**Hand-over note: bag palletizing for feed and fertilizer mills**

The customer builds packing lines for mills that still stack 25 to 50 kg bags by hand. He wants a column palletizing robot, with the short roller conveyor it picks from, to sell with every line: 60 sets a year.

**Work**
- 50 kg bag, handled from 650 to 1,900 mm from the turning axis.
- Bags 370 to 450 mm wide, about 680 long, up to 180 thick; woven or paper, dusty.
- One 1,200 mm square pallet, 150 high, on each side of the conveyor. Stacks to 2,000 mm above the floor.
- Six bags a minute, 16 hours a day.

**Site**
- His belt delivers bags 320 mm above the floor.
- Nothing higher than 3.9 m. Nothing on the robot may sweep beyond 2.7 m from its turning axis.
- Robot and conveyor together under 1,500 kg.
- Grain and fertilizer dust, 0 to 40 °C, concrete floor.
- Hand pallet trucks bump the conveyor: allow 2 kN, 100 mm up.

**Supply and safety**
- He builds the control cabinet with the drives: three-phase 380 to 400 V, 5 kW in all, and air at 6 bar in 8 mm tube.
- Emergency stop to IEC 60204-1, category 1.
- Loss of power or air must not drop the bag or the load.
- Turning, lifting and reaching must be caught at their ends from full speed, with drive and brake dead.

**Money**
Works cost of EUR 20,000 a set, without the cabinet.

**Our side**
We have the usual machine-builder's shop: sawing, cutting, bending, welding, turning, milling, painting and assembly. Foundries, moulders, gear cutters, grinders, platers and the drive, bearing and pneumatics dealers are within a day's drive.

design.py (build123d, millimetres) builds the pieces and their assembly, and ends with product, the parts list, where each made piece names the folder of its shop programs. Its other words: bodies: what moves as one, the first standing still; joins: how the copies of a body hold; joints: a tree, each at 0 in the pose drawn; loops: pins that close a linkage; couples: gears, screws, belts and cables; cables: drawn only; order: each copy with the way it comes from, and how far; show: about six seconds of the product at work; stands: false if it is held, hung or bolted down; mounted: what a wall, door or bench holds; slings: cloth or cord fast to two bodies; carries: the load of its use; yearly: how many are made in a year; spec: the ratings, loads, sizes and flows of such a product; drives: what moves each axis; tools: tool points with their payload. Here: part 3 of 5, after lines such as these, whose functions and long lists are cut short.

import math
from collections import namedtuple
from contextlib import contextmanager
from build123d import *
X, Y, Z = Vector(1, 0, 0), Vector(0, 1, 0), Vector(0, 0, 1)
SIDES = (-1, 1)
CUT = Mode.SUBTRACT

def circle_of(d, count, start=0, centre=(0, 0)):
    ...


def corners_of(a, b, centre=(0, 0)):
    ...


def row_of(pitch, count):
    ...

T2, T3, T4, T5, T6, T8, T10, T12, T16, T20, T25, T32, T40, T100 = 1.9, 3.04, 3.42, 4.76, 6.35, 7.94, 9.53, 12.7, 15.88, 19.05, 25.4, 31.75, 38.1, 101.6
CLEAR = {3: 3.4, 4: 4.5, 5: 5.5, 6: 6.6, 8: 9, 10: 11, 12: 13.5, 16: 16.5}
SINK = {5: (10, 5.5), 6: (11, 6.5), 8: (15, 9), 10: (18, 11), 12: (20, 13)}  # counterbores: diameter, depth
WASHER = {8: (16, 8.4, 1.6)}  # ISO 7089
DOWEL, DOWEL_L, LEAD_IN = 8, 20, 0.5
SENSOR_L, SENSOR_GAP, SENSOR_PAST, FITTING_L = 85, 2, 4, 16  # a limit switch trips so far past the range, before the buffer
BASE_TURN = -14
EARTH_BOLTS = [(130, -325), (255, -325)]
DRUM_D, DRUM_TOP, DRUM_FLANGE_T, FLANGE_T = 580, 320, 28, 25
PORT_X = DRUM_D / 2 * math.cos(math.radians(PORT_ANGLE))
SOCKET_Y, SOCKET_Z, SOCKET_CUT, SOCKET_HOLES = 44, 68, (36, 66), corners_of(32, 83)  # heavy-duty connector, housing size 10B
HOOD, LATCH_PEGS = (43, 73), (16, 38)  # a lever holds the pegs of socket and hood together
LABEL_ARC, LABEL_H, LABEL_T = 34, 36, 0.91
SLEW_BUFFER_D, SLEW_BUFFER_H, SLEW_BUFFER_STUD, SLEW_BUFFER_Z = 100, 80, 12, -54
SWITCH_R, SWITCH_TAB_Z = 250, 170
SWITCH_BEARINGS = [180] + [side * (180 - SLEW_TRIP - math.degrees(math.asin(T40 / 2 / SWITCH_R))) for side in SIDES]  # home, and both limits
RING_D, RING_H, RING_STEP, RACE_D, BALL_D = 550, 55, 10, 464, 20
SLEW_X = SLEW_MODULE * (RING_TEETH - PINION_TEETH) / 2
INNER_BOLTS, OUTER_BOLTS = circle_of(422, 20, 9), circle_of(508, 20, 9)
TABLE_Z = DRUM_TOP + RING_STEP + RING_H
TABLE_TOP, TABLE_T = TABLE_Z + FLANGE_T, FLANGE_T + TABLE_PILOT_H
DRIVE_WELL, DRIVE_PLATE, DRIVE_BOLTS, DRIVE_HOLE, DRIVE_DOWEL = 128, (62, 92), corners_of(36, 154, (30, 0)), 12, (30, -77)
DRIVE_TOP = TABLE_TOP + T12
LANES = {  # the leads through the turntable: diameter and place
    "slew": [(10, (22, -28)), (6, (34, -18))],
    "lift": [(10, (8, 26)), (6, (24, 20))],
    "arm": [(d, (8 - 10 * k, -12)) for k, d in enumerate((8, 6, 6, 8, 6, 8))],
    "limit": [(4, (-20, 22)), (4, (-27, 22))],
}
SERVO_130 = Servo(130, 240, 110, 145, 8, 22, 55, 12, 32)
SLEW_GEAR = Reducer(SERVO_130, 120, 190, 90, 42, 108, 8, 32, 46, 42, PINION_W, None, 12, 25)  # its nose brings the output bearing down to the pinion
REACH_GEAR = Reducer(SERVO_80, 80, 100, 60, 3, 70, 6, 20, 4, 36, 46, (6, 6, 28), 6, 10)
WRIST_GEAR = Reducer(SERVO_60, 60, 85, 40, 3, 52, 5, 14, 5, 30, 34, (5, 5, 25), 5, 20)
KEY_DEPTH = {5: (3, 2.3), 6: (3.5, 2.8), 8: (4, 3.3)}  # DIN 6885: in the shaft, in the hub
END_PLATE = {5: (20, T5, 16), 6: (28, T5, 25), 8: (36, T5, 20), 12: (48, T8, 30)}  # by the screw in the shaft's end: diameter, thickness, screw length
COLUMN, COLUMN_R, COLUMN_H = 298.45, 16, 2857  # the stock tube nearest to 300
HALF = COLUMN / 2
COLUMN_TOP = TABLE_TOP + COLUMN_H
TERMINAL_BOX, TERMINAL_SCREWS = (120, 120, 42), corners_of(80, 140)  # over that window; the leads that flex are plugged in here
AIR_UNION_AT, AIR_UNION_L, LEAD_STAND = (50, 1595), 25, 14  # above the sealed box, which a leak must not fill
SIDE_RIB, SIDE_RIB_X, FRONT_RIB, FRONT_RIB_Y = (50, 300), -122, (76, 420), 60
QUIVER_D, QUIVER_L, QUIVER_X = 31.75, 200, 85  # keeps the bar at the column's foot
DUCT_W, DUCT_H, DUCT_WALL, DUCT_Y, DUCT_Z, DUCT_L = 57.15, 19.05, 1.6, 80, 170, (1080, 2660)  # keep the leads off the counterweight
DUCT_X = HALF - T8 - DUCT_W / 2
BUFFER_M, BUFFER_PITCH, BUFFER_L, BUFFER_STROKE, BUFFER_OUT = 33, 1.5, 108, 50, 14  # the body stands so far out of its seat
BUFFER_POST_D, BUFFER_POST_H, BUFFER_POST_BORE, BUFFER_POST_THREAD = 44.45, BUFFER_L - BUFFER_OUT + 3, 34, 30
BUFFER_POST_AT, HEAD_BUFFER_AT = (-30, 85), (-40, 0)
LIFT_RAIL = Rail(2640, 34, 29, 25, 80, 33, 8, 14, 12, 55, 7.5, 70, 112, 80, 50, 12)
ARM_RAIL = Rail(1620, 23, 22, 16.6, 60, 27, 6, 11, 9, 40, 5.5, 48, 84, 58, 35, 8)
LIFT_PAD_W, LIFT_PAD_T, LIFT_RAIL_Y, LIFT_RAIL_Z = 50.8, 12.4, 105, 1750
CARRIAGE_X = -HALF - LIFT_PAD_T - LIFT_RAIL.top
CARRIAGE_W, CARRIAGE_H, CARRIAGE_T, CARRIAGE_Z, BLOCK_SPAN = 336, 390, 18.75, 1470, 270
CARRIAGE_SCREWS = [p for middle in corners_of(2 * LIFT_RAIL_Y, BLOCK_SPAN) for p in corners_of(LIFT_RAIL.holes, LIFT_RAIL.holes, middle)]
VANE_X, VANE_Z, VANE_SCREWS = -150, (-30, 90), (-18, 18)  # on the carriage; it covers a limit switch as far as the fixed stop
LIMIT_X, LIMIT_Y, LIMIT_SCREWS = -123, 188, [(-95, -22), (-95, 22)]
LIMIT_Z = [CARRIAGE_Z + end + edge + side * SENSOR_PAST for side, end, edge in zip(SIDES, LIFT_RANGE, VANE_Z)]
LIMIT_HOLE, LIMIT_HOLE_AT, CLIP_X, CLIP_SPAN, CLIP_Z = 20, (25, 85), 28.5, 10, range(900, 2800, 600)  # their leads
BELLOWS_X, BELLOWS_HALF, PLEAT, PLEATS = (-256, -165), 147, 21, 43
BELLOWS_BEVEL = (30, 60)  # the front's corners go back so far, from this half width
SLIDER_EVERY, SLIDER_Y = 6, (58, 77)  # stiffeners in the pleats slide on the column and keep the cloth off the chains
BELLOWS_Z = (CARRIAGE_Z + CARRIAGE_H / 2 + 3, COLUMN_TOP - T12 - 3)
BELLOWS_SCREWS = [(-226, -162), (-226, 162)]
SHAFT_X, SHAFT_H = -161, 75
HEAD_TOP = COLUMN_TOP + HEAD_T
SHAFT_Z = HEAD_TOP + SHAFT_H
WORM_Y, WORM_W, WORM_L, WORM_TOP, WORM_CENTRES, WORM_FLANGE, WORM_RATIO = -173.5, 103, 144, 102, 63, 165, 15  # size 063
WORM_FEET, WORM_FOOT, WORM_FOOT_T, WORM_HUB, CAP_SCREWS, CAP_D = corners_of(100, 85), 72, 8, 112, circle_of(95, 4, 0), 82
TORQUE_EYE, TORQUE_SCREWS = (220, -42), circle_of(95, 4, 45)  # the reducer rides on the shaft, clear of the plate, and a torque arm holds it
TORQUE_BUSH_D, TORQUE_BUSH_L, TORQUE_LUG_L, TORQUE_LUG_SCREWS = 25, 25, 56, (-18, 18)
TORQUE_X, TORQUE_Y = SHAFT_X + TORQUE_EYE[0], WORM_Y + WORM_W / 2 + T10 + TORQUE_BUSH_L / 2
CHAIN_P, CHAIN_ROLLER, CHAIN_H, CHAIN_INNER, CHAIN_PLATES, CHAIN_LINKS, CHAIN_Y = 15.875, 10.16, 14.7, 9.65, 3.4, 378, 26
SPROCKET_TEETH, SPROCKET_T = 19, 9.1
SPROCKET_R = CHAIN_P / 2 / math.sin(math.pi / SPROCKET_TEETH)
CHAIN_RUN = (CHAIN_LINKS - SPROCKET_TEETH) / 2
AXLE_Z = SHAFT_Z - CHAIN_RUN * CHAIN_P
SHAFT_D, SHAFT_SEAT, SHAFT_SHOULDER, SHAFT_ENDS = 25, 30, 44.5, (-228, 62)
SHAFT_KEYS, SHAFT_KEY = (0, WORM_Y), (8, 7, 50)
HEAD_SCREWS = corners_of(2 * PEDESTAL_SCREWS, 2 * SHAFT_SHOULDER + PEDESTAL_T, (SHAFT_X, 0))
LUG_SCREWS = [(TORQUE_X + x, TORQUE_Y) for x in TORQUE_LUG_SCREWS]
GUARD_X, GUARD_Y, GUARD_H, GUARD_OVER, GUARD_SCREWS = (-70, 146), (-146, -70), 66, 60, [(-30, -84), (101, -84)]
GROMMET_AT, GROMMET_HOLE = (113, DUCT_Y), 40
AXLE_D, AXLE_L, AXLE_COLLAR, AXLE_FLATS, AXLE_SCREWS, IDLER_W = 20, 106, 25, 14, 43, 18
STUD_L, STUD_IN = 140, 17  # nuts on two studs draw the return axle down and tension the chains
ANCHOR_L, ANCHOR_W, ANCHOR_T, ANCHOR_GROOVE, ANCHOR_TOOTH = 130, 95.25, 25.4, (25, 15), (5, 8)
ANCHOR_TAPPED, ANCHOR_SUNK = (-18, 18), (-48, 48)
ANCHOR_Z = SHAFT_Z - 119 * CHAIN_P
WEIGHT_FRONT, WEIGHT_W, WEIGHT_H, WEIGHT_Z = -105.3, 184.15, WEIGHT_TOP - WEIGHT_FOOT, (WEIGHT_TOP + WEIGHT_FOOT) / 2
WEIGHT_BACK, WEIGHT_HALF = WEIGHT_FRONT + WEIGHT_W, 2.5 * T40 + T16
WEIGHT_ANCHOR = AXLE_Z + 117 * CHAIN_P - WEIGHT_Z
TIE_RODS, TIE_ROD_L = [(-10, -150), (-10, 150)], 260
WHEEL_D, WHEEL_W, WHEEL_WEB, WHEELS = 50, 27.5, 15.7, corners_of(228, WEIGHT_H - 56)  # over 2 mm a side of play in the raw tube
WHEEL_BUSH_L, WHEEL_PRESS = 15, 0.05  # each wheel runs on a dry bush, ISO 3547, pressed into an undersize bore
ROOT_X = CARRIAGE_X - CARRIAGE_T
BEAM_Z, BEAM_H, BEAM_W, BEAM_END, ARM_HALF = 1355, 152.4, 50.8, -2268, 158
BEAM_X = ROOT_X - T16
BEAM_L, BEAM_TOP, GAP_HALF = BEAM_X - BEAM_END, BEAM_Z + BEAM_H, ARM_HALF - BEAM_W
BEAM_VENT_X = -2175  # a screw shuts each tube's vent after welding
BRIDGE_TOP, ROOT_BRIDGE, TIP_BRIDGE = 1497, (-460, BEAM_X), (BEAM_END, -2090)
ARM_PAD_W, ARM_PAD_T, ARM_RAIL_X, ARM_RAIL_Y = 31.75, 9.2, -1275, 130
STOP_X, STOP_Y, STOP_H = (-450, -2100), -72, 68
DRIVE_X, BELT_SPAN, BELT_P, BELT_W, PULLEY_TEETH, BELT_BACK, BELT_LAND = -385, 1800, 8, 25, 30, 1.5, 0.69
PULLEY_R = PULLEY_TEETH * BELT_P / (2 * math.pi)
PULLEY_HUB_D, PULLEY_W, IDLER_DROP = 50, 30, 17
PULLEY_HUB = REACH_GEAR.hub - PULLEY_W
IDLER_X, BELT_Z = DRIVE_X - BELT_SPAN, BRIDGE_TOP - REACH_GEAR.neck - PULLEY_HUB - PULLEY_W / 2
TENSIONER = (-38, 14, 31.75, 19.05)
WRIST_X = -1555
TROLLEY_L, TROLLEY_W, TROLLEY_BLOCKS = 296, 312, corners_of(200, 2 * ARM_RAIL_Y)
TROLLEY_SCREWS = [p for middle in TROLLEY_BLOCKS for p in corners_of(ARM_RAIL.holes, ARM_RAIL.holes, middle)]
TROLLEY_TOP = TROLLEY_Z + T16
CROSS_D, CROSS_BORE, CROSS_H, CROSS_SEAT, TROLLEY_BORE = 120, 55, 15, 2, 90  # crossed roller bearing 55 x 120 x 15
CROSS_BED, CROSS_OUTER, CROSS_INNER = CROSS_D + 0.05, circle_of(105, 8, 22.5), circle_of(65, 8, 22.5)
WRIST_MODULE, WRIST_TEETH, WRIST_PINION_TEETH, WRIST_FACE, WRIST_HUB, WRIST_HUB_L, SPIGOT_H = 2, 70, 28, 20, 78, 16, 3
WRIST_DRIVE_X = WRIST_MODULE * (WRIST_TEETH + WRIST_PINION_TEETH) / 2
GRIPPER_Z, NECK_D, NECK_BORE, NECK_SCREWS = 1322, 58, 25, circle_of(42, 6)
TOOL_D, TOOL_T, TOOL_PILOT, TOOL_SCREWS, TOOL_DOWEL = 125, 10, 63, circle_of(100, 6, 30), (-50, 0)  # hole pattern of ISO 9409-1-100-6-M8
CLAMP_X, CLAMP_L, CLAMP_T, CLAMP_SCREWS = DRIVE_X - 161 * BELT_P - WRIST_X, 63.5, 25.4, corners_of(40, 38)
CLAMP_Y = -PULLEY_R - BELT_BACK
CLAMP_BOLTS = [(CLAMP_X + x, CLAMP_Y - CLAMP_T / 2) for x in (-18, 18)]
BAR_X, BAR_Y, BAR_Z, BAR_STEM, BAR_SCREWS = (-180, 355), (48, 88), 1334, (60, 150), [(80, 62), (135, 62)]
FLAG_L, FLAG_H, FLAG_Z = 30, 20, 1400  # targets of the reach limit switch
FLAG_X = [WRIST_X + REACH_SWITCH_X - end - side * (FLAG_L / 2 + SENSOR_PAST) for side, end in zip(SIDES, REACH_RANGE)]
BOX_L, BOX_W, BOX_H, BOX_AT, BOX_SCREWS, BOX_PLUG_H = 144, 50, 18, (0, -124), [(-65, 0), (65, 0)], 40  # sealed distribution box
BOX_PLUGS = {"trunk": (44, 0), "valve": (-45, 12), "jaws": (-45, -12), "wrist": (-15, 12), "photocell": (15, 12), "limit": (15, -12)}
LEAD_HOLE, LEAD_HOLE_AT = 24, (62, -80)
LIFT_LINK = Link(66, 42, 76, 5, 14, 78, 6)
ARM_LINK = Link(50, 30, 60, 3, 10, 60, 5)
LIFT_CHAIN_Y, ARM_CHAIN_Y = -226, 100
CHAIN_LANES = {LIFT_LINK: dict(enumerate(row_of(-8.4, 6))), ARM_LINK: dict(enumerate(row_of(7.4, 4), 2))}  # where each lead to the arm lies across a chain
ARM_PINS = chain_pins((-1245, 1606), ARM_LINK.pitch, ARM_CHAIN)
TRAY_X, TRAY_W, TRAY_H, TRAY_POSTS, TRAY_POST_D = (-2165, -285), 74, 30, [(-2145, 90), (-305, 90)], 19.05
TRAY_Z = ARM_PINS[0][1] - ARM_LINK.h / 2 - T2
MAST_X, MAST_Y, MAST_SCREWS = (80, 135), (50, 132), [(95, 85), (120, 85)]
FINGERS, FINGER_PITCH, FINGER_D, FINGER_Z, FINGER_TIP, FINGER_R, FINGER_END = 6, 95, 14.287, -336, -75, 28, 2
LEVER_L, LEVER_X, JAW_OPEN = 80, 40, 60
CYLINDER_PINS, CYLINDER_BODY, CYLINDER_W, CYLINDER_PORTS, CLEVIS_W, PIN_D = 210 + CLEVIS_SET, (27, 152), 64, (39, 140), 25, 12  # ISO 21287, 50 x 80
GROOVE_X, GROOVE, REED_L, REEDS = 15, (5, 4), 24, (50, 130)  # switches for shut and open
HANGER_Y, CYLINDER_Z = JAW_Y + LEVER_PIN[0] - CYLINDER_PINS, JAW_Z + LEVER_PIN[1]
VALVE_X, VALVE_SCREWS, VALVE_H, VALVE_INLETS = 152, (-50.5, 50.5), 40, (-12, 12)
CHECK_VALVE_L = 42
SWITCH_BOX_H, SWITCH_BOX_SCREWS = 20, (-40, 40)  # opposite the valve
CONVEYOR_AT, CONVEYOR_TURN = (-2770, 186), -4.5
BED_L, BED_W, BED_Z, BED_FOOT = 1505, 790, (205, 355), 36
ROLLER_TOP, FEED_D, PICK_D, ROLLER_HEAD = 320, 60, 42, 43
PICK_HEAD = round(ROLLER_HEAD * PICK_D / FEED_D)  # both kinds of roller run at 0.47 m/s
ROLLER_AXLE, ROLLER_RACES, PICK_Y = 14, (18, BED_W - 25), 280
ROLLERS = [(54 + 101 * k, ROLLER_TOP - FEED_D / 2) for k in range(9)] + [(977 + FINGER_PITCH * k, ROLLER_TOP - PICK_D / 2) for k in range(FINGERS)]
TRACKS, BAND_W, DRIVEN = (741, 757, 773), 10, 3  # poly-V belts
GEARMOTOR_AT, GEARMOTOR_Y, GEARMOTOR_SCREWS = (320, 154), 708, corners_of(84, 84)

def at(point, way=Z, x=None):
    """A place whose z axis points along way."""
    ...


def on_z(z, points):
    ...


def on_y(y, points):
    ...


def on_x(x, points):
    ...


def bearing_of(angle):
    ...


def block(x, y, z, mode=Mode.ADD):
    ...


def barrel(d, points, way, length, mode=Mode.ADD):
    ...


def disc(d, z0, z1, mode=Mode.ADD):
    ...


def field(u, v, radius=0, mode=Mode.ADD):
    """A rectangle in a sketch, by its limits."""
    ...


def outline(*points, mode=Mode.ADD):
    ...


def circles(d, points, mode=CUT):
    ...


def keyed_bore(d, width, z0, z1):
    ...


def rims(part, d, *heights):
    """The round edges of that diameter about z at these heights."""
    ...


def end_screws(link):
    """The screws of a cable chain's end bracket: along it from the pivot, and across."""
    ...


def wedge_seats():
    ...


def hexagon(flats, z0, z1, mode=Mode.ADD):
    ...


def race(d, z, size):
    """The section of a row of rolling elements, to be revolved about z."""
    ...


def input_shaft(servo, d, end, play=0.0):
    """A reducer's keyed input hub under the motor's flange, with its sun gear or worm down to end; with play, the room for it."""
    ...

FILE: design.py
def make_worm_reducer():
    """About its output, which lies along y; the motor's flange faces +x."""
    l, w, servo = WORM_L / 2, WORM_W / 2, SERVO_130
    room = input_shaft(servo, 34, WORM_FLANGE + 45, 0.05)
    with BuildPart() as case:
        with BuildSketch(Plane.XZ):
            field((-l, l), (-WORM_FOOT, WORM_TOP), 8)
        extrude(amount=w, both=True)
        for side in SIDES:
            with BuildSketch(Plane.XZ.offset(side * w)):
                field((8 - l, l - 8), (24 - WORM_FOOT, WORM_TOP - 8), 6)
                Circle(56, mode=CUT)
                with Locations((0, WORM_CENTRES + 4), (0, WORM_CENTRES + 18)):  # cooling ribs
                    Rectangle(WORM_L, 4, mode=CUT)
            extrude(amount=6, both=True, mode=CUT)
        barrel(72, [(l, 0, WORM_CENTRES)], X, 40)
        with Locations(at((l + 40, 0, WORM_CENTRES), X)):
            Cone(36, 62, WORM_FLANGE - l - 62, align=(Align.CENTER, Align.CENTER, Align.MIN))
        with BuildSketch(Plane.YZ.offset(WORM_FLANGE)):
            with Locations((0, WORM_CENTRES)):
                RectangleRounded(servo.flange, servo.flange, 8)
        extrude(amount=-22)
        barrel(90.2, [(0, -20, 0)], Y, 40, CUT)
        barrel(40.06, [(0, -w, 0)], Y, WORM_W, CUT)
        add(at((WORM_FLANGE, 0, WORM_CENTRES), X) * room, mode=CUT)
        barrel(8, on_x(WORM_FLANGE, circle_of(servo.circle, 4, 45, (0, WORM_CENTRES))), -X, 20, CUT)
        with BuildSketch(Plane.XY.offset(WORM_FOOT_T - WORM_FOOT)):  # pockets over the four feet
            with GridLocations(WORM_L, WORM_W, 2, 2):
                RectangleRounded(70, 44, 8)
        extrude(amount=18, mode=CUT)
        barrel(CLEAR[8], on_z(-WORM_FOOT, WORM_FEET), Z, WORM_FOOT_T, CUT)
        barrel(6, on_y(-w, CAP_SCREWS), Y, 12, CUT)
        barrel(8, on_y(w, TORQUE_SCREWS), -Y, 16, CUT)
    return case.part


def make_worm_wheel():
    with BuildPart() as wheel:
        disc(90, -19.95, 19.95)
        disc(40, -WORM_HUB / 2, WORM_HUB / 2)
        keyed_bore(SHAFT_D, SHAFT_KEY[0], -WORM_HUB / 2, WORM_HUB / 2)
    return wheel.part


def make_worm():
    return input_shaft(SERVO_130, 34, WORM_FLANGE + 45)


def make_shaft_cap():
    with BuildPart() as cap:
        with BuildSketch():
            Circle(CAP_D / 2 + 4)
            circles(15, CAP_SCREWS, Mode.ADD)
            circles(CLEAR[6], CAP_SCREWS)
        extrude(amount=3)
        Cone(CAP_D / 2, CAP_D / 2 - 8, 26, align=(Align.CENTER, Align.CENTER, Align.MIN))
        fillet(rims(cap, CAP_D - 16, 26), 5)
        disc(CAP_D - 22, 0, 23, CUT)
    return cap.part


def make_gearmotor():
    with BuildPart() as motor:
        with BuildSketch():
            RectangleRounded(104, 104, 8)
        extrude(amount=72)
        disc(102, 72, 230)
        fillet(rims(motor, 102, 230), 10)
        block((40, 90), (-32, 32), (100, 170))  # terminal box
        disc(70.1, 20, 60, CUT)
        disc(15.06, 0, 20, CUT)
        barrel(8, on_z(0, GEARMOTOR_SCREWS), Z, 18, CUT)
    return motor.part


def make_gearmotor_shaft():
    with BuildPart() as shaft:
        disc(70, 20.05, 59.95)
        disc(15, -39, 21)
        block((6.5, 8), (-8, 8), (-39, -8), CUT)  # flat for the set screw
    return shaft.part


def make_motor_pulley():
    with BuildPart() as pulley:
        disc(ROLLER_HEAD, -7, 7)
        disc(32, 7, 22)
        disc(15, -7, 22, CUT)
        barrel(6, [(0, 0, 15)], X, 16, CUT)
    return pulley.part


# ---------------------------------------------------------------- bought: chains, belts and rollers
def sprocket_teeth():
    seat = CHAIN_ROLLER / 2 + 0.1
    with BuildSketch() as gap:
        circles(2 * seat, [(SPROCKET_R, 0)], Mode.ADD)
        outline((SPROCKET_R - 2, -4.7), (SPROCKET_R + 6, -8), (SPROCKET_R + 6, 8), (SPROCKET_R - 2, 4.7))
    with BuildSketch() as teeth:
        Circle(SPROCKET_R + 3.5)
        with PolarLocations(0, SPROCKET_TEETH):
            add(gap.sketch, mode=CUT)
    return teeth.sketch

def make_head_sprocket():
    end = CHAIN_Y
    with BuildPart() as sprocket:
        extrude(sprocket_teeth(), amount=SPROCKET_T / 2, both=True)
        disc(60, 0, end)
        keyed_bore(SHAFT_SEAT, SHAFT_KEY[0], -end, end)
        barrel(8, [(0, 0, 16)], X, 30, CUT)
    return sprocket.part


def make_return_sprocket():
    with BuildPart() as sprocket:
        extrude(sprocket_teeth(), amount=SPROCKET_T / 2, both=True)
        disc(52, -7, 7)
        disc(30.2, -7, 7, CUT)
        revolve(race(30, 0, 4.1), Axis.Z, mode=CUT)
    return sprocket.part


def make_return_sprocket_ring():
    with BuildPart() as ring:
        disc(30, -IDLER_W / 2, IDLER_W / 2)
        revolve(race(30, 0, 4), Axis.Z)
        disc(AXLE_D, -IDLER_W, IDLER_W, CUT)
    return ring.part


def make_lift_chain():
    """The head sprocket turns about the origin, the return sprocket lies along +x."""
    def pin(k):
        back, k = divmod(k % CHAIN_LINKS, CHAIN_LINKS // 2)
        spot = X * (min(k, CHAIN_RUN) * CHAIN_P) + (Y * SPROCKET_R).rotate(Axis.Z, -max(k - CHAIN_RUN, 0) * 360 / SPROCKET_TEETH)
        return X * (CHAIN_RUN * CHAIN_P) - spot if back else spot

    pins = [pin(k) for k in range(CHAIN_LINKS + 1)]
    plate = [(0.2, 0.48), (0.5, 0.37), (0.8, 0.48)]
    edges = [Wire.make_polygon([a + (b - a) * u + Z.cross(b - a) * (side * v * CHAIN_H / CHAIN_P) for a, b in zip(pins, pins[1:]) for u, v in plate]) for side in SIDES]
    band = Solid.extrude(Face(edges[1], edges[:1]), Z * CHAIN_PLATES)
    bands = [Pos(0, 0, z) * band for z in (CHAIN_INNER / 2, -CHAIN_INNER / 2 - CHAIN_PLATES)]
    rollers = [Solid.make_cylinder(CHAIN_ROLLER / 2, CHAIN_INNER, Plane(p - Z * CHAIN_INNER / 2)) for p in pins[1:]]
    return bands[0].fuse(bands[1], *rollers, glue=True)


def pulley_rim():
    r, w = PULLEY_R - BELT_LAND - 0.05, PULLEY_W / 2
    with BuildPart() as rim:
        with BuildSketch():
            Circle(r)
            with PolarLocations(r + 0.7, PULLEY_TEETH):
                SlotCenterToCenter(3, 5.6, mode=CUT)
        extrude(amount=w, both=True)
        for side in SIDES:
            disc(2 * r + 8, side * (w - 1.5), side * w)
    return rim.part


def make_drive_pulley():
    rim = pulley_rim()
    with BuildPart() as pulley:
        add(rim)
        disc(PULLEY_HUB_D, 0, PULLEY_W / 2 + PULLEY_HUB)
        keyed_bore(REACH_GEAR.shaft, REACH_GEAR.key[0], -REACH_GEAR.hub, REACH_GEAR.hub)
    return pulley.part


def make_idler_pulley():
    rim = pulley_rim()
    with BuildPart() as pulley:
        add(rim)
        disc(26.2, -PULLEY_W, PULLEY_W, CUT)
        for side in SIDES:
            revolve(race(26, side * 9, 4.1), Axis.Z, mode=CUT)
    return pulley.part


def make_idler_hub():
    with BuildPart() as hub:
        disc(26, -IDLER_DROP, BRIDGE_TOP - T10 - BELT_Z)
        for side in SIDES:
            revolve(race(26, side * 9, 4), Axis.Z)
        disc(12.2, -50, 50, CUT)
    return hub.part


def make_reach_belt():
    """The drive pulley turns about the origin, the idler lies along +x."""
    half = BELT_SPAN + math.pi * PULLEY_R

    def spot(s, depth):
        back, s = divmod(s, half)
        point = X * min(s, BELT_SPAN) + (Y * (PULLEY_R - BELT_LAND - depth)).rotate(Axis.Z, -math.degrees(max(s - BELT_SPAN, 0) / PULLEY_R))
        return X * BELT_SPAN - point if back else point

    tooth = [(-2.5, 0), (-2.1, 1.9), (-0.9, 3.2), (0.9, 3.2), (2.1, 1.9), (2.5, 0)]
    inside = Wire.make_polygon([spot((k + 0.5) * BELT_P + u, depth) for k in range(round(2 * half / BELT_P)) for u, depth in tooth])
    with BuildSketch() as back:
        with Locations((BELT_SPAN / 2, 0)):
            SlotCenterToCenter(BELT_SPAN, 2 * (PULLEY_R + BELT_BACK))
    with BuildPart() as belt:
        extrude(Face(back.wire(), [inside]), amount=BELT_W, dir=Z, clean=False)
    return belt.part


def make_belt_clamp():
    with BuildPart() as plate:
        block((-32, 32), (0, 15), (-26, 26))
        with BuildSketch():
            with Locations(*[(x, -0.7) for x in row_of(BELT_P, 8)]):
                SlotCenterToCenter(3, 5.4, rotation=90)
        extrude(amount=14, both=True, mode=CUT)
        for side in SIDES:
            block((-32, 32), (-BELT_BACK - BELT_LAND, 0), (side * 14, side * 26))
        barrel(CLEAR[6], on_y(15, CLAMP_SCREWS), -Y, 20, CUT)
    return plate.part


def roller(d, pulley):
    """Along z from the conveyor's near side, with the belts' head at the far end."""
    start, head, end = T4 + 4, TRACKS[0] - 8, BED_W - T4 - 6
    with BuildPart() as tube:
        disc(d, start, head)
        chamfer(tube.edges().filter_by(GeomType.CIRCLE), 1.5)
        disc(pulley, head, end)
        disc(d - 4, start + 20, head - 20, CUT)
        disc(ROLLER_AXLE + 0.2, start, end, CUT)
        for z in ROLLER_RACES:
            revolve(race(ROLLER_AXLE, z, 3.1), Axis.Z, mode=CUT)
    return tube.part


def make_feed_roller():
    return roller(FEED_D, ROLLER_HEAD)


def make_pickup_roller():
    return roller(PICK_D, PICK_HEAD)


def make_roller_axle():
    with BuildPart() as axle:
        disc(ROLLER_AXLE, T4, BED_W - T4)
        for z in ROLLER_RACES:
            revolve(race(ROLLER_AXLE, z, 3), Axis.Z)
        disc(8, T4, T4 + 16, CUT)
        disc(8, BED_W - T4 - 16, BED_W - T4, CUT)
    return axle.part


def head_radius(spot):
    return (PICK_HEAD if spot in ROLLERS[-FINGERS:] else ROLLER_HEAD) / 2


def make_band(a, b):
    """Round the heads of the rollers at a and b, which lie along x."""
    span, radii = math.dist(a, b), (head_radius(a), head_radius(b))
    lean = math.asin((radii[0] - radii[1]) / span)
    with BuildPart() as band:
        for grow, mode in ((2.5, Mode.ADD), (0, CUT)):
            ends = [(side * span / 2, r + grow) for side, r in zip(SIDES, radii)]
            upper = [(x + r * math.sin(lean), r * math.cos(lean)) for x, r in ends]
            with BuildSketch():
                outline(*upper, *[(x, -y) for x, y in upper[::-1]])
                for x, r in ends:
                    circles(2 * r, [(x, 0)], Mode.ADD)
            extrude(amount=BAND_W / 2, both=True, mode=mode)
    return band.part


def link_eye(link, x, outer, reach):
    """Both cheeks about the pivot at x, as far as reach."""
    w = link.w / 2 - (0 if outer else link.cheek + 0.1)
    for side in SIDES:
        barrel(link.h, [(x, side * w, 0)], -side * Y, link.cheek)
        block((x, reach), (side * w, side * (w - link.cheek)), (-link.h / 2, link.h / 2))
        if outer and link is ARM_LINK:
            barrel(link.pin, [(x, side * w, 0)], -side * Y, 2 * link.cheek)
        else:
            barrel(link.pin + (0 if outer else 0.2), [(x, side * w, 0)], -side * Y, link.cheek, CUT)


def link_sides(link, x0, x1):
    for side in SIDES:
        block((x0, x1), (side * link.w / 2, side * (link.w / 2 - 2 * link.cheek - 0.1)), (-link.h / 2, link.h / 2))


def chain_link(link):
    clear, w, h = link.h / 2 + 1, link.w / 2, link.h / 2
    with BuildPart() as piece:
        link_sides(link, clear, link.pitch - clear)
        link_eye(link, 0, True, clear)
        link_eye(link, link.pitch, False, link.pitch - clear)
        for side in SIDES:
            block((clear, link.pitch - clear), (-w, w), (side * h, side * (h - 3)))
    return piece.part


def chain_end(link, moving):
    """Its pivot is the origin, and it reaches along +x to the screws in its floor."""
    clear, w, h = link.h / 2 + 1, link.w / 2, link.h / 2
    with BuildPart() as piece:
        link_sides(link, clear, link.end)
        link_eye(link, 0, moving, clear)
        block((clear, link.end), (-w, w), (-h, 4 - h))
        barrel(link.screw, on_z(-h, end_screws(link)), Z, 4, CUT)
        for spot in on_z(4 - h, end_screws(link)):  # threaded inserts
            barrel(2 * link.screw - 1, [spot], Z, 3)
            barrel(link.screw, [spot], Z, 3, CUT)
    return piece.part


def lead_clamp(link):
    """The split rubber block in an end bracket that keeps the chain's pull off the plugs."""
    start, w, h = link.h / 2 + 3, link.w / 2 - 2 * link.cheek - 0.1, link.h / 2
    with BuildPart() as clamp:
        block((start, start + 14), (-w, w), (4 - h, h - 4))
        for k, y in CHAIN_LANES[link].items():
            barrel(LANES["arm"][k][0] - 0.4, [(0, y, 0)], X, link.end, CUT)
    return clamp.part


def make_pivot_pins():
    link = LIFT_LINK
    with BuildPart() as pins:
        for side in SIDES:
            barrel(link.pin, [(0, side * link.w / 2, 0)], -side * Y, 2 * link.cheek)
            barrel(link.pin + 7, [(0, side * link.w / 2, 0)], side * Y, 1)
    return pins.part


def bellows_line(inset):
    (x0, x1), (back, flat), w = BELLOWS_X, BELLOWS_BEVEL, BELLOWS_HALF - inset
    half = [(x1, w), (x0 + inset + back, w), (x0 + inset, flat - inset)]
    return half + [(x, -y) for x, y in half[::-1]]


def make_bellows():
    step, cloth = (BELLOWS_Z[1] - BELLOWS_Z[0]) / (2 * PLEATS), 0.8
    insets = [PLEAT * (1 - k % 2) for k in range(2 * PLEATS + 1)]
    folds = [Face(Wire.make_polygon(on_z(k * step, bellows_line(inset) + bellows_line(inset + cloth)[::-1]))) for k, inset in enumerate(insets)]
    with BuildPart() as bellows:
        loft(folds, ruled=True)
        with BuildSketch(*[Plane.XY.offset(2 * k * step) for k in range(SLIDER_EVERY // 2, PLEATS, SLIDER_EVERY)]):
            outline(*bellows_line(PLEAT - 1))
            field((BELLOWS_X[1], -HALF - 1), (-SLIDER_Y[1], SLIDER_Y[1]))
            field((BELLOWS_X[0] + PLEAT + 2, 0), (-SLIDER_Y[0], SLIDER_Y[0]), 25, CUT)
            for side in SIDES:
                field((-HALF - LIFT_PAD_T - LIFT_RAIL.h - 3, 0), (side * SLIDER_Y[1], side * BELLOWS_HALF), mode=CUT)
        extrude(amount=0.5, both=True)
    return bellows.part


def make_bellows_frame():
    with BuildPart() as frame:
        with BuildSketch():
            outline(*bellows_line(0))
            field((ROOT_X, BELLOWS_X[1]), (-CARRIAGE_W / 2, CARRIAGE_W / 2))
            outline(*bellows_line(PLEAT + 1.5), mode=CUT)
            circles(CLEAR[5], BELLOWS_SCREWS)
        extrude(amount=3)
    return frame.part


# ---------------------------------------------------------------- bought: air and electrics
def clevis(z, root):
    """A fork for a pin along x at z, rooted at root."""
    w, gap, inward = CLEVIS_W / 2, PIN_D / 2, math.copysign(21, root - z)
    barrel(24, [(-w, 0, z)], X, CLEVIS_W)
    block((-w, w), (-12, 12), (z, root))
    block((-gap, gap), (-13, 13), (z - inward, z + inward * (1.5 if z else 1)), CUT)
    barrel(PIN_D + 0.02, [(-w, 0, z)], X, CLEVIS_W, CUT)


def make_jaw_cylinder():
    """From its rear pin along z; the throttled push-in fittings point along +x."""
    z0, z1 = CYLINDER_BODY
    with BuildPart() as body:
        clevis(0, z0)
        with BuildSketch(Plane.XY.offset(z0)):
            RectangleRounded(CYLINDER_W, CYLINDER_W, 8)
            with GridLocations(2 * GROOVE_X, CYLINDER_W, 2, 2):
                Rectangle(GROOVE[0], 2 * GROOVE[1], mode=CUT)
        extrude(amount=z1 - z0)
        disc(50, z0 + 12, z1 - 16, CUT)
        disc(16.1, z1 - 16, z1, CUT)
        barrel(13, [(CYLINDER_W / 2, 0, z) for z in CYLINDER_PORTS], X, FITTING_L)
    return body.part


def make_jaw_piston():
    z0, z1 = CYLINDER_BODY
    with BuildPart() as piston:
        clevis(CYLINDER_PINS, CYLINDER_PINS - 48)
        disc(49.9, z0 + 12.1, z1 - 16.1 - LEVER_L)
        disc(16, z0 + 13, CYLINDER_PINS - 48)
        hexagon(19, CYLINDER_PINS - 54, CYLINDER_PINS - 48)
    return piston.part


def make_jaw_valve():
    """It hangs under z = 0; supply and coil plug face -x, the four outlets down."""
    with BuildPart() as valve:
        block((-16, 16), (-82, 82), (-VALVE_H, 0))
        barrel(13, [(0, side * (HANGER_Y + z), -VALVE_H) for side in SIDES for z in CYLINDER_PORTS], -Z, FITTING_L)
        barrel(14, [(-16, VALVE_INLETS[1], -32)], -X, FITTING_L)
        barrel(14, [(16, side * 20, -22) for side in SIDES], X, 12)  # silencers
        barrel(CLEAR[5], [(0, y, 0) for y in VALVE_SCREWS], -Z, VALVE_H, CUT)
    return valve.part


def make_check_valve():
    with BuildPart() as valve:
        hexagon(14, 0, CHECK_VALVE_L - FITTING_L)
        disc(13, 0, CHECK_VALVE_L)
    return valve.part


def make_cylinder_switch():
    with BuildPart() as switch:
        block((-GROOVE[0] / 2, GROOVE[0] / 2), (0, GROOVE[1]), (-REED_L / 2, REED_L / 2))
    return switch.part


def make_jaw_switch_box():
    """It hangs under z = 0; the plugs of the four switches point down, that of its own lead along +x."""
    with BuildPart() as box:
        with BuildSketch():
            RectangleRounded(30, 144, 4)
            circles(CLEAR[5], [(0, y) for y in SWITCH_BOX_SCREWS])
        extrude(amount=-SWITCH_BOX_H)
        barrel(9, [(0, side * (HANGER_Y + z), -SWITCH_BOX_H) for side in SIDES for z in REEDS], -Z, FITTING_L)
        barrel(14, [(15, 0, -SWITCH_BOX_H / 2)], X, BOX_PLUG_H)
    return box.part


def make_distribution_box():
    """With the screw-locked plugs of its leads."""
    with BuildPart() as box:
        with BuildSketch():
            RectangleRounded(BOX_L, BOX_W, 6)
            circles(CLEAR[4], BOX_SCREWS)
        extrude(amount=BOX_H)
        for name, spot in BOX_PLUGS.items():
            barrel(20 if name == "trunk" else 15, on_z(BOX_H, [spot]), Z, BOX_PLUG_H)
    return box.part


def make_terminal_box():
    """Its back lies on z = 0; the split cable entry faces -x."""
    width, height, depth = TERMINAL_BOX
    with BuildPart() as box:
        with BuildSketch():
            RectangleRounded(width - 20, height + 36, 5)
            circles(CLEAR[5], TERMINAL_SCREWS)
        extrude(amount=3)
        for inset, top in ((0, depth - 8), (1, depth)):  # body and lid
            with BuildSketch():
                RectangleRounded(width - 2 * inset, height - 2 * inset, 6)
            extrude(amount=top)
        barrel(8, on_z(depth, corners_of(width - 18, height - 18)), -Z, 2, CUT)
        block((-width / 2 - 8, 0), (-36, 36), (1, 22))
    return box.part


def make_sensor():
    """M12 barrel: its face lies on z = 0, its plug ends at SENSOR_L."""
    with BuildPart() as sensor:
        disc(12, 0, SENSOR_L - 15)
        disc(10, 0, SENSOR_L)
    return sensor.part


def latch_pegs(z):
    for side in SIDES:
        barrel(5, [(0, side * HOOD[1] / 2, z)], side * Y, 3)


def make_base_socket():
    with BuildPart() as socket:
        with BuildSketch():
            RectangleRounded(43, 93, 4)
            circles(CLEAR[4], SOCKET_HOLES)
        extrude(amount=4)
        with BuildSketch():
            RectangleRounded(*HOOD, 5)
        extrude(amount=28)
        latch_pegs(LATCH_PEGS[0])
        block((-16, 16), (-31, 31), (-T10 - 8, 0))  # contact insert
        block((-16, 16), (-30, 30), (14, 28), CUT)
    return socket.part


def make_base_plug():
    with BuildPart() as plug:
        block((-16, 16), (-30, 30), (14, 28))
        with BuildSketch(Plane.XY.offset(28)):
            RectangleRounded(*HOOD, 5)
        extrude(amount=45)
        fillet(plug.edges().group_by(Axis.Z)[-1], 4)
        latch_pegs(LATCH_PEGS[1])
        barrel(32, [(0, 0, 73)], Z, 20)  # top entry: the lead from the cabinet leaves straight out, past the base plate's edge
    return plug.part


def make_plug_lever():
    w, h = HOOD[0] / 2, HOOD[1] / 2
    with BuildPart() as lever:
        block((-7, w + 1.5), (-h - 1.5, h + 1.5), (LATCH_PEGS[0] - 6, LATCH_PEGS[1] + 6))
        block((-7, w), (-h, h), (0, 50), CUT)
        with BuildSketch(Plane.XZ):
            with Locations(*[(-5, z) for z in LATCH_PEGS]):
                SlotCenterToCenter(10, 5)
        extrude(amount=h + 2, both=True, mode=CUT)
    return lever.part


def make_panel_fitting():
    with BuildPart() as fitting:
        disc(16, -12, 0)
        hexagon(22, 0, 7)
        disc(18, 7, 24)
        disc(8, 12, 24, CUT)
    return fitting.part


def make_air_union():
    """Its swivel elbow faces -x."""
    with BuildPart() as union:
        disc(16, -12, 0)
        hexagon(22, 0, 6)
        disc(16, 6, LEAD_STAND + 8)
        barrel(14, [(0, 0, LEAD_STAND)], -X, AIR_UNION_L)
        disc(6, -12, LEAD_STAND + 4, CUT)
        barrel(5, [(0, 0, LEAD_STAND)], -X, AIR_UNION_L, CUT)
    return union.part


# ---------------------------------------------------------------- where the copies go, in the order of assembly
PLACES, BODIES, JOINS, STEPS = {}, {"floor": []}, [], [[]]
ON_BASE = Rot(0, 0, BASE_TURN) * Pos(0, 0, T25)
ON_TROLLEY = Pos(WRIST_X, 0, TROLLEY_TOP)
ON_GRIPPER = Pos(WRIST_X, 0, GRIPPER_Z)
ON_BED = Pos(*CONVEYOR_AT) * Rot(0, 0, CONVEYOR_TURN)
HERE = Location()
SERVO_AT = {
    "slew": Pos(SLEW_X, 0, DRIVE_TOP + SLEW_GEAR.height),
    "lift": at((SHAFT_X + WORM_FLANGE, WORM_Y, SHAFT_Z + WORM_CENTRES), X, Y),
    "reach": at((DRIVE_X, 0, BRIDGE_TOP + REACH_GEAR.height), Z, -Y),
    "wrist": ON_TROLLEY * Pos(WRIST_DRIVE_X, 0, WRIST_GEAR.height),
}
JAWS = {"far": ON_GRIPPER, "near": ON_GRIPPER * Rot(0, 0, 180)}
BANDS = {"Feed belt": ROLLERS[0:2], "Step belt": ROLLERS[-FINGERS - 1:][:2], "Pickup belt": ROLLERS[-2:], "Motor belt": [GEARMOTOR_AT, ROLLERS[DRIVEN]]}


def point_in(frame, point):
    return (frame * Pos(Vector(point))).position


def way_in(frame, way):
    return point_in(frame, way) - frame.position


def place(name, body, *spots):
    known = PLACES.setdefault(name, [])
    names = [f"{name}-{len(known) + k + 1}" for k in range(len(spots))]
    known.extend(spots)
    BODIES.setdefault(body, []).extend(names)
    return names


def fit(copies, way=Z, travel=100, **how):
    STEPS[-1].append({"put": copies, **(how or {"from": way, "travel": travel})} if STEPS[-1] else {"put": copies})
    return copies


def put(name, body, spots, way=Z, travel=100, **how):
    return fit(place(name, body, *(spots if isinstance(spots, list) else [spots])), way, travel, **how)


def join(copies, others, how="weld"):
    JOINS.extend([a, b, how] for a in copies for b in others)
    return copies


def screws(m, length, body, points, way, frame=HERE, kind="Cap screw", **how):
    """Their heads bear at the points and face way."""
    return put(f"{kind} M{m}x{length}", body, [frame * at(p, way) for p in points], way_in(frame, way), length + 2, **how)


def buttons(*where):
    return screws(*where, kind="Button screw")


@contextmanager
def group(name, way=Z, travel=100, **how):
    STEPS.append([])
    yield
    steps = STEPS.pop()
    first = not STEPS[-1]
    STEPS[-1] += [{"group": name, "steps": steps}, {"put": ["@" + name], **({} if first else how or {"from": way, "travel": travel})}]


def mount_servo(axis, servo, body):
    frame, name = SERVO_AT[axis], axis.capitalize()
    fit(place(f"{name} servo stator", body, frame) + place(f"{name} servo rotor", f"{axis} rotor", frame), way_in(frame, Z), 70)
    screws(servo.screw, {8: 25, 6: 20, 5: 16}[servo.screw], body, on_z(servo.plate, circle_of(servo.circle, 4, 45)), Z, frame)


def geared_servo(axis, reducer, body, frame, turn=0):
    """Servo and planetary reducer as one unit, with the key in its output."""
    name, out = axis.capitalize(), frame * Rot(0, 0, turn)
    output = place(f"{name} reducer output", f"{axis} output", out)
    fit(place(f"{name} reducer", body, frame) + output + place(f"{name} reducer input", f"{axis} rotor", SERVO_AT[axis]))
    mount_servo(axis, reducer.servo, body)
    if reducer.key:
        seat = out * Pos(reducer.shaft / 2 - KEY_DEPTH[reducer.key[0]][0], 0, -reducer.neck - reducer.seat / 2)
        put("Key {}x{}x{}".format(*reducer.key), f"{axis} output", seat, way_in(out, X), 20)


def end_screw(axis, reducer, frame):
    """Plate and screw that hold a hub against the shoulder of a reducer's output."""
    m, z = reducer.end, -reducer.neck - reducer.hub
    put(f"{axis.capitalize()} end plate", f"{axis} output", frame * at((0, 0, z), -Z), -Z, 20)
    screws(m, END_PLATE[m][2], f"{axis} output", [(0, 0, z - END_PLATE[m][1])], -Z, frame, "Hexagon bolt")


def mount_sensor(name, body, spot, seat, side=1, **how):
    """Screwed into its wall and locked by a nut, which bears so far behind the sensor's face, on that side of the wall."""
    put(name, body, spot, way_in(spot, side * Z), **how)
    put("Lock nut", body, spot * at((0, 0, seat), side * Z), way_in(spot, side * Z), **how)


def mount_buffer(seat, *aside):
    """Screwed into its seat and locked by the stop collar."""
    for name in ("Buffer", "Buffer collar"):
        put(name, "column", seat, path=[way_in(seat, Z) * BUFFER_L, *aside])


def build_base():
    plate = put("Base plate", "floor", ON_BASE * Pos(0, 0, -T25))
    drum = join(put("Drum", "floor", ON_BASE), plate)
    port = ON_BASE * Pos(PORT_X, 0, 0)
    out = way_in(port, X)
    join(put("Socket plate", "floor", port, out), plate + drum)
    join(put("Base gusset", "floor", [ON_BASE * Rot(0, 0, 45 + 90 * k) * Pos(DRUM_D / 2, 0, 0) for k in range(4)], Z, 300), plate + drum)
    join(put("Switch tab", "floor", [Rot(0, 0, angle) * Pos(0, 0, SWITCH_TAB_Z) for angle in SWITCH_BEARINGS], Z, 200), drum)
    ceiling = Pos(0, 0, DRUM_TOP - DRUM_FLANGE_T)
    wedge = join(put("Buffer wedge", "floor", ceiling, Z, 200), drum)
    join(put("Drum flange", "floor", ceiling), drum + wedge)
    join(put("Rating plate", "floor", Pos(0, 0, DRUM_TOP - LABEL_H - 3) * Rot(0, 0, 181), -X), ["Drum flange-1"], "glue")
    put("Air inlet", "floor", port * at((T10, 0, SOCKET_Z), X), out)
    sockets = {name: port * at((T10, side * SOCKET_Y, SOCKET_Z), X, Y) for name, side in zip(("Power", "Signal"), SIDES)}
    for name, frame in sockets.items():
        put(f"{name} socket", "floor", frame, out)
        screws(4, 12, "floor", on_z(4, SOCKET_HOLES), Z, frame, path=[out * 150])
    for (name, frame), side in zip(sockets.items(), SIDES):
        put(f"{name} plug", "floor", frame, out)
        put(f"{name} plug lever", "floor", frame * Rot(0, 0, 90 - 90 * side), path=[way_in(frame, side * X) * 40, out * 150])
    screws(12, 20, "floor", on_z(0, EARTH_BOLTS), Z, ON_BASE, "Hexagon bolt")
    for angle, switch in zip(SWITCH_BEARINGS, SLEW_SWITCHES):
        mount_sensor("Proximity switch", "floor", switch, switch.position.Z - SWITCH_TAB_Z, -1, path=[Z * 65, bearing_of(angle) * -120, Z * 200])
    for seat, way in wedge_seats():
        put("Slew buffer", "floor", ceiling * at(seat, way), path=[way * (SLEW_BUFFER_STUD + 1), -X * 150, Z * 200])
    ring = Pos(0, 0, DRUM_TOP)
    turning = place("Slewing outer ring", "column", ring) + place("Slewing balls", "column", ring) + place("Slewing seal", "column", ring * Pos(0, 0, RING_STEP))
    fit(place("Slewing inner ring", "floor", ring) + turning)
    screws(12, 60, "floor", on_z(RING_H - SINK[12][1], INNER_BOLTS), Z, ring)


def build_column():
    table = put("Turntable", "column", Pos(0, 0, TABLE_Z))
    join(put("Buffer post", "column", Pos(*BUFFER_POST_AT, TABLE_TOP)), table)
    tube = join(put("Column", "column", Pos(0, 0, TABLE_TOP), Z, 200), table)
    for side, name in zip(SIDES, ("Arm duct", "Lift duct")):  # plug welded through the back wall; the filled holes are left out
        join(put(name, "column", Pos(DUCT_X, side * DUCT_Y, TABLE_TOP + DUCT_Z), Z, COLUMN_H), tube)
    join(put("Front rib", "column", [at((-HALF, side * FRONT_RIB_Y, TABLE_TOP), Z, -X) for side in SIDES], -X), table + tube)
    for side in SIDES:
        join(put("Side rib", "column", at((SIDE_RIB_X, side * HALF, TABLE_TOP), Z, side * Y), side * Y), table + tube)
    pads = [at((-HALF, side * LIFT_RAIL_Y, LIFT_RAIL_Z), -X, Z) for side in SIDES]
    join(put("Lift rail pad", "column", pads, -X), tube)
    join(put("Head flange", "column", Pos(0, 0, COLUMN_TOP - T12)), tube)
    quiver = Pos(QUIVER_X, HALF + QUIVER_D / 2, TABLE_TOP)
    join(put("Prop quiver", "column", quiver * Pos(0, 0, QUIVER_L / 2), Y), tube)
    join(put("Stop dog", "column", at((0, 0, TABLE_Z), Z, -X), -Z), table)  # welded on after the ring's seat is milled
    for pad in pads:
        seat = pad * Pos(0, 0, LIFT_PAD_T)
        put("Lift rail", "column", seat, -X)
        screws(8, 25, "column", [(x, 0, LIFT_RAIL.h - LIFT_RAIL.sink) for x in row_of(LIFT_RAIL.pitch, LIFT_RAIL.count)], Z, seat)
        for z in (CARRIAGE_Z - LIFT_RAIL_Z + side * BLOCK_SPAN / 2 for side in SIDES):
            put("Lift block", "arm", seat * Pos(z, 0, 0), path=[Z * (LIFT_RAIL.length / 2 - z + 70), -X * 150])
    join(put("Dowel", "column", Pos(SLEW_X, 0, TABLE_TOP) * Pos(*DRIVE_DOWEL, -DOWEL_L / 2), path=[Z * 30, X * 200]), table, "press")
    axle = at((SHAFT_X, 0, AXLE_Z), Y, Z)
    on_studs = lambda z, way=Z: [at((SHAFT_X, side * AXLE_SCREWS, z), way, X) for side in SIDES]
    over = {"path": [Z * STUD_L, -X * 150]}
    put(f"Threaded rod M8x{STUD_L}", "column", on_studs(TABLE_TOP - STUD_IN + STUD_L), **over)
    put("Nut M8", "column", on_studs(TABLE_TOP), **over)
    put("Nut M8", "column", on_studs(AXLE_Z - AXLE_FLATS / 2 - WASHER[8][2], -Z), **over)
    put("Washer M8", "column", on_studs(AXLE_Z - AXLE_FLATS / 2, -Z), **over)
    with group("return sprockets", path=[Z * 33, -X * 150]):
        shaft = put("Return axle", "column", axle)
        for k, side in enumerate(SIDES, 1):
            spot = axle * Pos(0, 0, side * CHAIN_Y) * Rot(0, 0, -90 - 180 / SPROCKET_TEETH)
            ring = join(place("Return sprocket ring", "column", spot), shaft, "press")
            fit(ring + place("Return sprocket", f"return sprocket {k}", spot), side * Y)
    put("Washer M8", "column", on_studs(AXLE_Z + AXLE_FLATS / 2), **over)
    put("Nut M8", "column", on_studs(AXLE_Z + AXLE_FLATS / 2 + WASHER[8][2]), **over)
    for z in LIMIT_Z:
        put("Limit bracket", "column", Pos(0, HALF, z), Y)
        buttons(6, 10, "column", on_y(T3, LIMIT_SCREWS), Y, Pos(0, HALF, z))
        mount_sensor("Proximity switch", "column", at((VANE_X + SENSOR_GAP, LIMIT_Y, z), X), LIMIT_X + T3 - VANE_X - SENSOR_GAP)
    put("Lead clip", "column", [at((CLIP_X + CLIP_SPAN, HALF, z), Y, X) for z in CLIP_Z], Y)
    buttons(5, 8, "column", [(CLIP_X + CLIP_SPAN, HALF + 1, z) for z in CLIP_Z], Y)
    join(put(f"Grommet {LIMIT_HOLE}", "column", at((LIMIT_HOLE_AT[0], HALF, TABLE_TOP + LIMIT_HOLE_AT[1]), Y), Y), tube, "press")
    join(put("Cable gland", "column", Pos(0, 0, TABLE_TOP), path=[Z * 40, X * 350]), table, "press")
    mount_buffer(Pos(*BUFFER_POST_AT, TABLE_TOP + BUFFER_POST_H), -Y * BUFFER_POST_AT[1], X * 350)


def build_slew_drive():
    drive = Pos(SLEW_X, 0, DRIVE_TOP)
    with group("slew drive", path=[Z * 100, X * 300]):
        geared_servo("slew", SLEW_GEAR, "column", drive)
        put("Slew drive plate", "column", drive * Pos(0, 0, -T12), -Z)
        screws(8, 22, "column", on_z(-T12, circle_of(SLEW_GEAR.circle, 4, 45)), -Z, drive)
        put("Slew pinion", "slew output", drive * Pos(0, 0, -SLEW_GEAR.neck - SLEW_GEAR.hub), -Z)
        end_screw("slew", SLEW_GEAR, drive)
    for side in SIDES:
        screws(10, 30, "column", [(x, y, 0) for x, y in DRIVE_BOLTS if y * side > 0], Z, drive, path=[Z * 32, X * 200])


def build_counterweight():
    body, frame = "counterweight", Pos(0, 0, WEIGHT_Z)
    put("Anchor slab", body, frame)
    for side, name in zip(SIDES, ("near", "far")):
        for k in (1, 2):
            put("Weight slab", body, frame * Pos(0, side * k * T40, 0), side * Y)
        with group(f"{name} cheek", side * Y):
            cheek = put("Weight cheek", body, frame * Pos(0, side * (WEIGHT_HALF - T16 / 2), 0))
            join(put("Cheek slab", body, frame * Pos(0, side * (WEIGHT_HALF + T20 / 2), 0), side * Y), cheek)  # stitch welded along both long edges
    put(f"Threaded rod M16x{TIE_ROD_L}", body, [frame * at(p, Y) for p in on_y(TIE_ROD_L / 2, TIE_RODS)], Y, 300)
    for side in SIDES:
        put("Nut M16", body, [frame * at(p, side * Y) for p in on_y(side * WEIGHT_HALF, TIE_RODS)], side * Y)
        axles = [frame * at(p, side * Y) for p in on_y(side * WEIGHT_HALF, WHEELS)]
        for k, axle in enumerate(axles, 1 + len(axles) * (side > 0)):
            with group(f"guide wheel {k}", side * Y):
                wheel = put("Guide wheel", body, axle)
                join(put("Wheel bush", body, axle * Pos(0, 0, (WHEEL_WEB - WHEEL_BUSH_L) / 2), side * Y), wheel, "press")
        put("Shoulder screw 12x16", body, axles, side * Y)

def build_head():
    axis, box = at((SHAFT_X, 0, SHAFT_Z), Y, -X), Pos(SHAFT_X, WORM_Y, SHAFT_Z)
    key = "Key {}x{}x{}".format(*SHAFT_KEY)
    put("Head plate", "column", Pos(0, 0, COLUMN_TOP))
    join(put(f"Grommet {GROMMET_HOLE}", "column", Pos(*GROMMET_AT, HEAD_TOP)), ["Head plate-1"], "press")
    with group("head shaft"):
        shaft = put("Head shaft", "head shaft", axis)
        put(key, "head shaft", axis * Pos(SHAFT_SEAT / 2 - KEY_DEPTH[8][0], 0, 0), -X)
        for side in SIDES:
            spot = at((SHAFT_X, side * CHAIN_Y, SHAFT_Z), -side * Y, -X)
            put("Head sprocket", "head shaft", spot, side * Y, 260)
            screws(8, 12, "head shaft", [(30, 0, 16)], X, spot, "Set screw")
            seat = at((SHAFT_X, side * SHAFT_SHOULDER, SHAFT_Z), side * Y)
            inner = join(place("Head bearing inner ring", "head shaft", seat), shaft, "press")
            outer = place("Head bearing outer ring", "column", seat)
            fit(inner + outer, side * Y, 220)
            put("Bearing pedestal", "column", at(seat.position, -side * Y, side * X), side * Y, 220)
        put("Head spacer", "head shaft", axis * Pos(0, 0, WORM_Y + WORM_HUB / 2), -Y, 220)
        put(key, "head shaft", axis * Pos(SHAFT_D / 2 - KEY_DEPTH[8][0], 0, WORM_Y), -X)
    screws(8, 20, "column", on_z(COLUMN_TOP + SINK[8][1], HEAD_SCREWS), -Z)
    with group("lift drive", -Y, 130):
        fit(place("Worm reducer", "column", box) + place("Worm wheel", "head shaft", axis * Pos(0, 0, WORM_Y)) + place("Worm", "lift rotor", SERVO_AT["lift"]))
        mount_servo("lift", SERVO_130, "column")
        arm = box * Pos(0, WORM_W / 2, 0)
        put("Torque arm", "column", arm, Y)
        screws(8, 22, "column", on_y(T10, TORQUE_SCREWS), Y, arm)
    end = box * at((0, -WORM_HUB / 2, 0), -Y)
    put("Head end plate", "head shaft", end, -Y)
    screws(8, END_PLATE[8][2], "head shaft", [(0, 0, END_PLATE[8][1])], Z, end, "Hexagon bolt")
    cap = box * at((0, -WORM_W / 2, 0), -Y, X)
    put("Shaft cap", "column", cap, -Y)
    buttons(6, 12, "column", on_z(3, CAP_SCREWS), Z, cap)
    eye = arm * at(on_y(T10, [TORQUE_EYE])[0], Y)
    with group("torque lug", path=[Y * 80, Z * 250]):
        lug = put("Torque lug", "column", Pos(TORQUE_X, TORQUE_Y, eye.position.Z))
        join(put("Torque bush", "column", eye, Y), lug, "press")
    put(f"Shoulder screw 12x{TORQUE_BUSH_L}", "column", eye, Y, 300)
    screws(8, 20, "column", on_z(COLUMN_TOP + SINK[8][1], LUG_SCREWS), -Z)  # tightened last, where the arm has set the lug
    put("Lead guard", "column", Pos(0, 0, HEAD_TOP), -Y, 200)
    buttons(5, 10, "column", on_z(HEAD_TOP + T2, GUARD_SCREWS), Z)
    mount_buffer(at((*HEAD_BUFFER_AT, COLUMN_TOP), -Z))


def build_carriage():
    for side in SIDES:
        put("Lift chain", "column", at((SHAFT_X, side * CHAIN_Y, SHAFT_Z), Y, -Z), in_place="threaded")
    anchor = at((WEIGHT_FRONT, 0, WEIGHT_Z + WEIGHT_ANCHOR), X, Z)
    put("Chain anchor", "counterweight", anchor, path=[-X * 55, Z * 790, -Y * 300])
    screws(10, 30, "counterweight", [(x, 0, SINK[10][1] - ANCHOR_T) for x in ANCHOR_SUNK], -Z, anchor, path=[-X * 250])
    frame = Pos(ROOT_X, 0, CARRIAGE_Z)
    put("Carriage", "arm", frame, -X)
    screws(8, 20, "arm", on_x(SINK[8][1], CARRIAGE_SCREWS), -X, frame)
    put("Chain anchor", "arm", at((CARRIAGE_X, 0, ANCHOR_Z), -X, Z), path=[X * 20, Z * 1700, -Y * 300])
    screws(10, 25, "arm", [(ROOT_X + SINK[10][1], 0, ANCHOR_Z + z) for z in ANCHOR_TAPPED], -X)
    vane = frame * Pos(0, CARRIAGE_W / 2, 0)
    put("Limit vane", "arm", vane, Y)
    buttons(6, 12, "arm", [(CARRIAGE_T / 2, T3, z) for z in VANE_SCREWS], Y, vane)
    low, high = BELLOWS_Z
    frames = place("Bellows frame", "arm", Pos(0, 0, low - 3)) + place("Bellows frame", "column", Pos(0, 0, high))
    fit(join(place("Bellows", "column", Pos(0, 0, low)), frames, "glue") + frames, -X)
    buttons(5, 10, "arm", on_z(low, BELLOWS_SCREWS), Z)
    buttons(5, 10, "column", on_z(high, BELLOWS_SCREWS), -Z)


def build_trolley():
    body, top = "trolley", ON_TROLLEY
    put("Trolley plate", body, top * Pos(0, 0, -T16))
    drive, turn = top * Pos(WRIST_DRIVE_X, 0, 0), 180 / WRIST_PINION_TEETH
    with group("wrist drive"):
        geared_servo("wrist", WRIST_GEAR, body, drive, turn)
    screws(5, 16, body, on_z(SINK[5][1] - T16, circle_of(WRIST_GEAR.circle, 4, 45)), -Z, drive)
    put("Wrist pinion", "wrist output", drive * Pos(0, 0, -WRIST_GEAR.neck - WRIST_GEAR.hub) * Rot(0, 0, turn), -Z)
    end_screw("wrist", WRIST_GEAR, drive)
    bearing = top * Pos(0, 0, -CROSS_SEAT)
    fit(place("Wrist bearing outer ring", body, bearing) + place("Wrist bearing inner ring", "gripper", bearing))
    screws(5, 25, body, on_z(CROSS_H, CROSS_OUTER), Z, bearing)
    with group("wrist shaft", -Z):
        neck = put("Wrist neck", "gripper", ON_GRIPPER)
        join(put("Dowel", "gripper", ON_GRIPPER * Pos(*TOOL_DOWEL, -DOWEL_L / 2), -Z), neck, "press")
        put("Wrist wheel", "gripper", bearing * Pos(0, 0, -WRIST_FACE - WRIST_HUB_L))
        screws(6, 50, "gripper", on_z(SPIGOT_H, NECK_SCREWS), Z, bearing)
    screws(5, 25, "gripper", on_z(CROSS_H, CROSS_INNER), Z, bearing)
    put("Belt hanger", body, Pos(WRIST_X + CLAMP_X, CLAMP_Y, BELT_Z), -Z)
    screws(8, 25, body, on_z(-SINK[8][1], CLAMP_BOLTS), Z, top)
    put("Sensor bar", body, Pos(WRIST_X, 0, BAR_Z), Y)
    screws(6, 16, body, on_z(-T16 - T5, BAR_SCREWS), -Z, top)
    mount_sensor("Photocell", body, PHOTOCELL, BAR_Z - PHOTOCELL.position.Z, -1)
    mount_sensor("Proximity switch", body, REACH_SWITCH, REACH_SWITCH.position.Y - BAR_Y[1], -1)
    mount_sensor("Proximity switch", body, WRIST_SWITCH, BAR_Z + T5 - WRIST_SWITCH.position.Z, path=[Z * 80, -X * 100])
    put("Chain mast", body, top)
    buttons(6, 16, body, on_z(T5, MAST_SCREWS), Z, top)
    join(put(f"Grommet {LEAD_HOLE}", body, top * Pos(*LEAD_HOLE_AT)), ["Trolley plate-1"], "press")
    put("Distribution box", body, top * Pos(*BOX_AT))
    screws(4, 30, body, on_z(BOX_H, BOX_SCREWS), Z, top * Pos(*BOX_AT))


def build_arm():
    body = "arm"
    root = put("Root plate", body, Pos(BEAM_X, 0, CARRIAGE_Z))
    beams = []
    for side, name in zip(SIDES, ("Near beam", "Far beam")):
        tube = join(put(name, body, Pos(BEAM_X, side * (ARM_HALF - BEAM_W / 2), BEAM_Z + BEAM_H / 2), -X), root)
        join(put("Arm rib", body, at((BEAM_X, side * ARM_RAIL_Y, BEAM_TOP), -X, Z)), root + tube)
        join(put("Arm rail pad", body, Pos(ARM_RAIL_X, side * ARM_RAIL_Y, BEAM_TOP)), tube)
        beams += tube
    join(put("Reach target", body, [at((x, GAP_HALF, FLAG_Z), -Y, X) for x in FLAG_X], -Z, 200), beams[1:])
    drive, idler = Pos(DRIVE_X, 0, BRIDGE_TOP), Pos(IDLER_X, 0, BRIDGE_TOP)
    bridges = join(put("Drive bridge", body, drive, Z, 200), beams + root) + join(put("Idler bridge", body, idler), beams)
    join(put("Tip plate", body, Pos(BEAM_END, 0, BEAM_Z), -X), beams)
    lugs = [at((x, STOP_Y, BRIDGE_TOP), Z, way) for x, way in zip(STOP_X, (X, -X))]
    for lug, bridge in zip(lugs, bridges):
        join(put("Stop lug", body, lug), [bridge])
    buttons(6, 10, body, [(BEAM_VENT_X, side * (ARM_HALF - BEAM_W / 2), BEAM_Z) for side in SIDES], -Z)
    for side in SIDES:
        seat = Pos(ARM_RAIL_X, side * ARM_RAIL_Y, BEAM_TOP + ARM_PAD_T)
        put("Arm rail", body, seat)
        screws(6, 20, body, [(x, 0, ARM_RAIL.h - ARM_RAIL.sink) for x in row_of(ARM_RAIL.pitch, ARM_RAIL.count)], Z, seat)
    for x, y in TROLLEY_BLOCKS[::-1]:
        spot = Pos(WRIST_X + x, y, BEAM_TOP + ARM_PAD_T)
        put("Arm block", "trolley", spot, path=[X * (ARM_RAIL_X - ARM_RAIL.length / 2 - 50 - spot.position.X), Z * 100])
    for lug in lugs:
        for name in ("Shock absorber", "Absorber nut"):
            put(name, body, lug * at((0, 0, STOP_H), -X), way_in(lug, -X))
    with group("reach drive"):
        geared_servo("reach", REACH_GEAR, body, drive)
    screws(6, 16, body, on_z(-T10, circle_of(REACH_GEAR.circle, 4, 45)), -Z, drive)
    put("Drive pulley", "reach output", Pos(DRIVE_X, 0, BELT_Z), -Z, 150)
    end_screw("reach", REACH_GEAR, drive)
    put("Tension block", body, idler)
    fit(place("Idler hub", body, Pos(IDLER_X, 0, BELT_Z)) + place("Idler pulley", "idler pulley", Pos(IDLER_X, 0, BELT_Z)), -Z, 150)
    screws(12, 70, body, [(IDLER_X, 0, BELT_Z - IDLER_DROP)], -Z)
    screws(8, 65, body, [(BEAM_END - T5, 0, BRIDGE_TOP + TENSIONER[3] / 2)], -X)
    with group("trolley", Z, 400):
        build_trolley()
    for side in SIDES:
        screws(6, 16, "trolley", [(x, y, -SINK[6][1]) for x, y in TROLLEY_SCREWS if y * side > 0], Z, ON_TROLLEY, path=[Z * 30, side * Y * 200])
    put("Reach belt", body, at((DRIVE_X, 0, BELT_Z - BELT_W / 2), Z, -X), in_place="threaded")
    clamp = Pos(WRIST_X + CLAMP_X, BELT_LAND - PULLEY_R, BELT_Z)
    put("Belt clamp", "trolley", clamp, path=[Y * 15, -Z * 200])
    screws(6, 30, "trolley", on_y(15, CLAMP_SCREWS), Y, clamp)
    put("Tray post", body, [Pos(p) for p in on_z(BRIDGE_TOP, TRAY_POSTS)])
    screws(6, 20, body, on_z(BRIDGE_TOP - T10, TRAY_POSTS), -Z)
    with group("cable tray", Y, 200):
        put("Chain tray", body, Pos(TRAY_X[0], ARM_CHAIN_Y, TRAY_Z))
        mount_chain_end("Arm chain fixed end", ARM_LINK, body, at((ARM_PINS[0][0], ARM_CHAIN_Y, ARM_PINS[0][1]), Z, X), T2)
    buttons(6, 12, body, on_z(TRAY_Z + T2, TRAY_POSTS), Z)
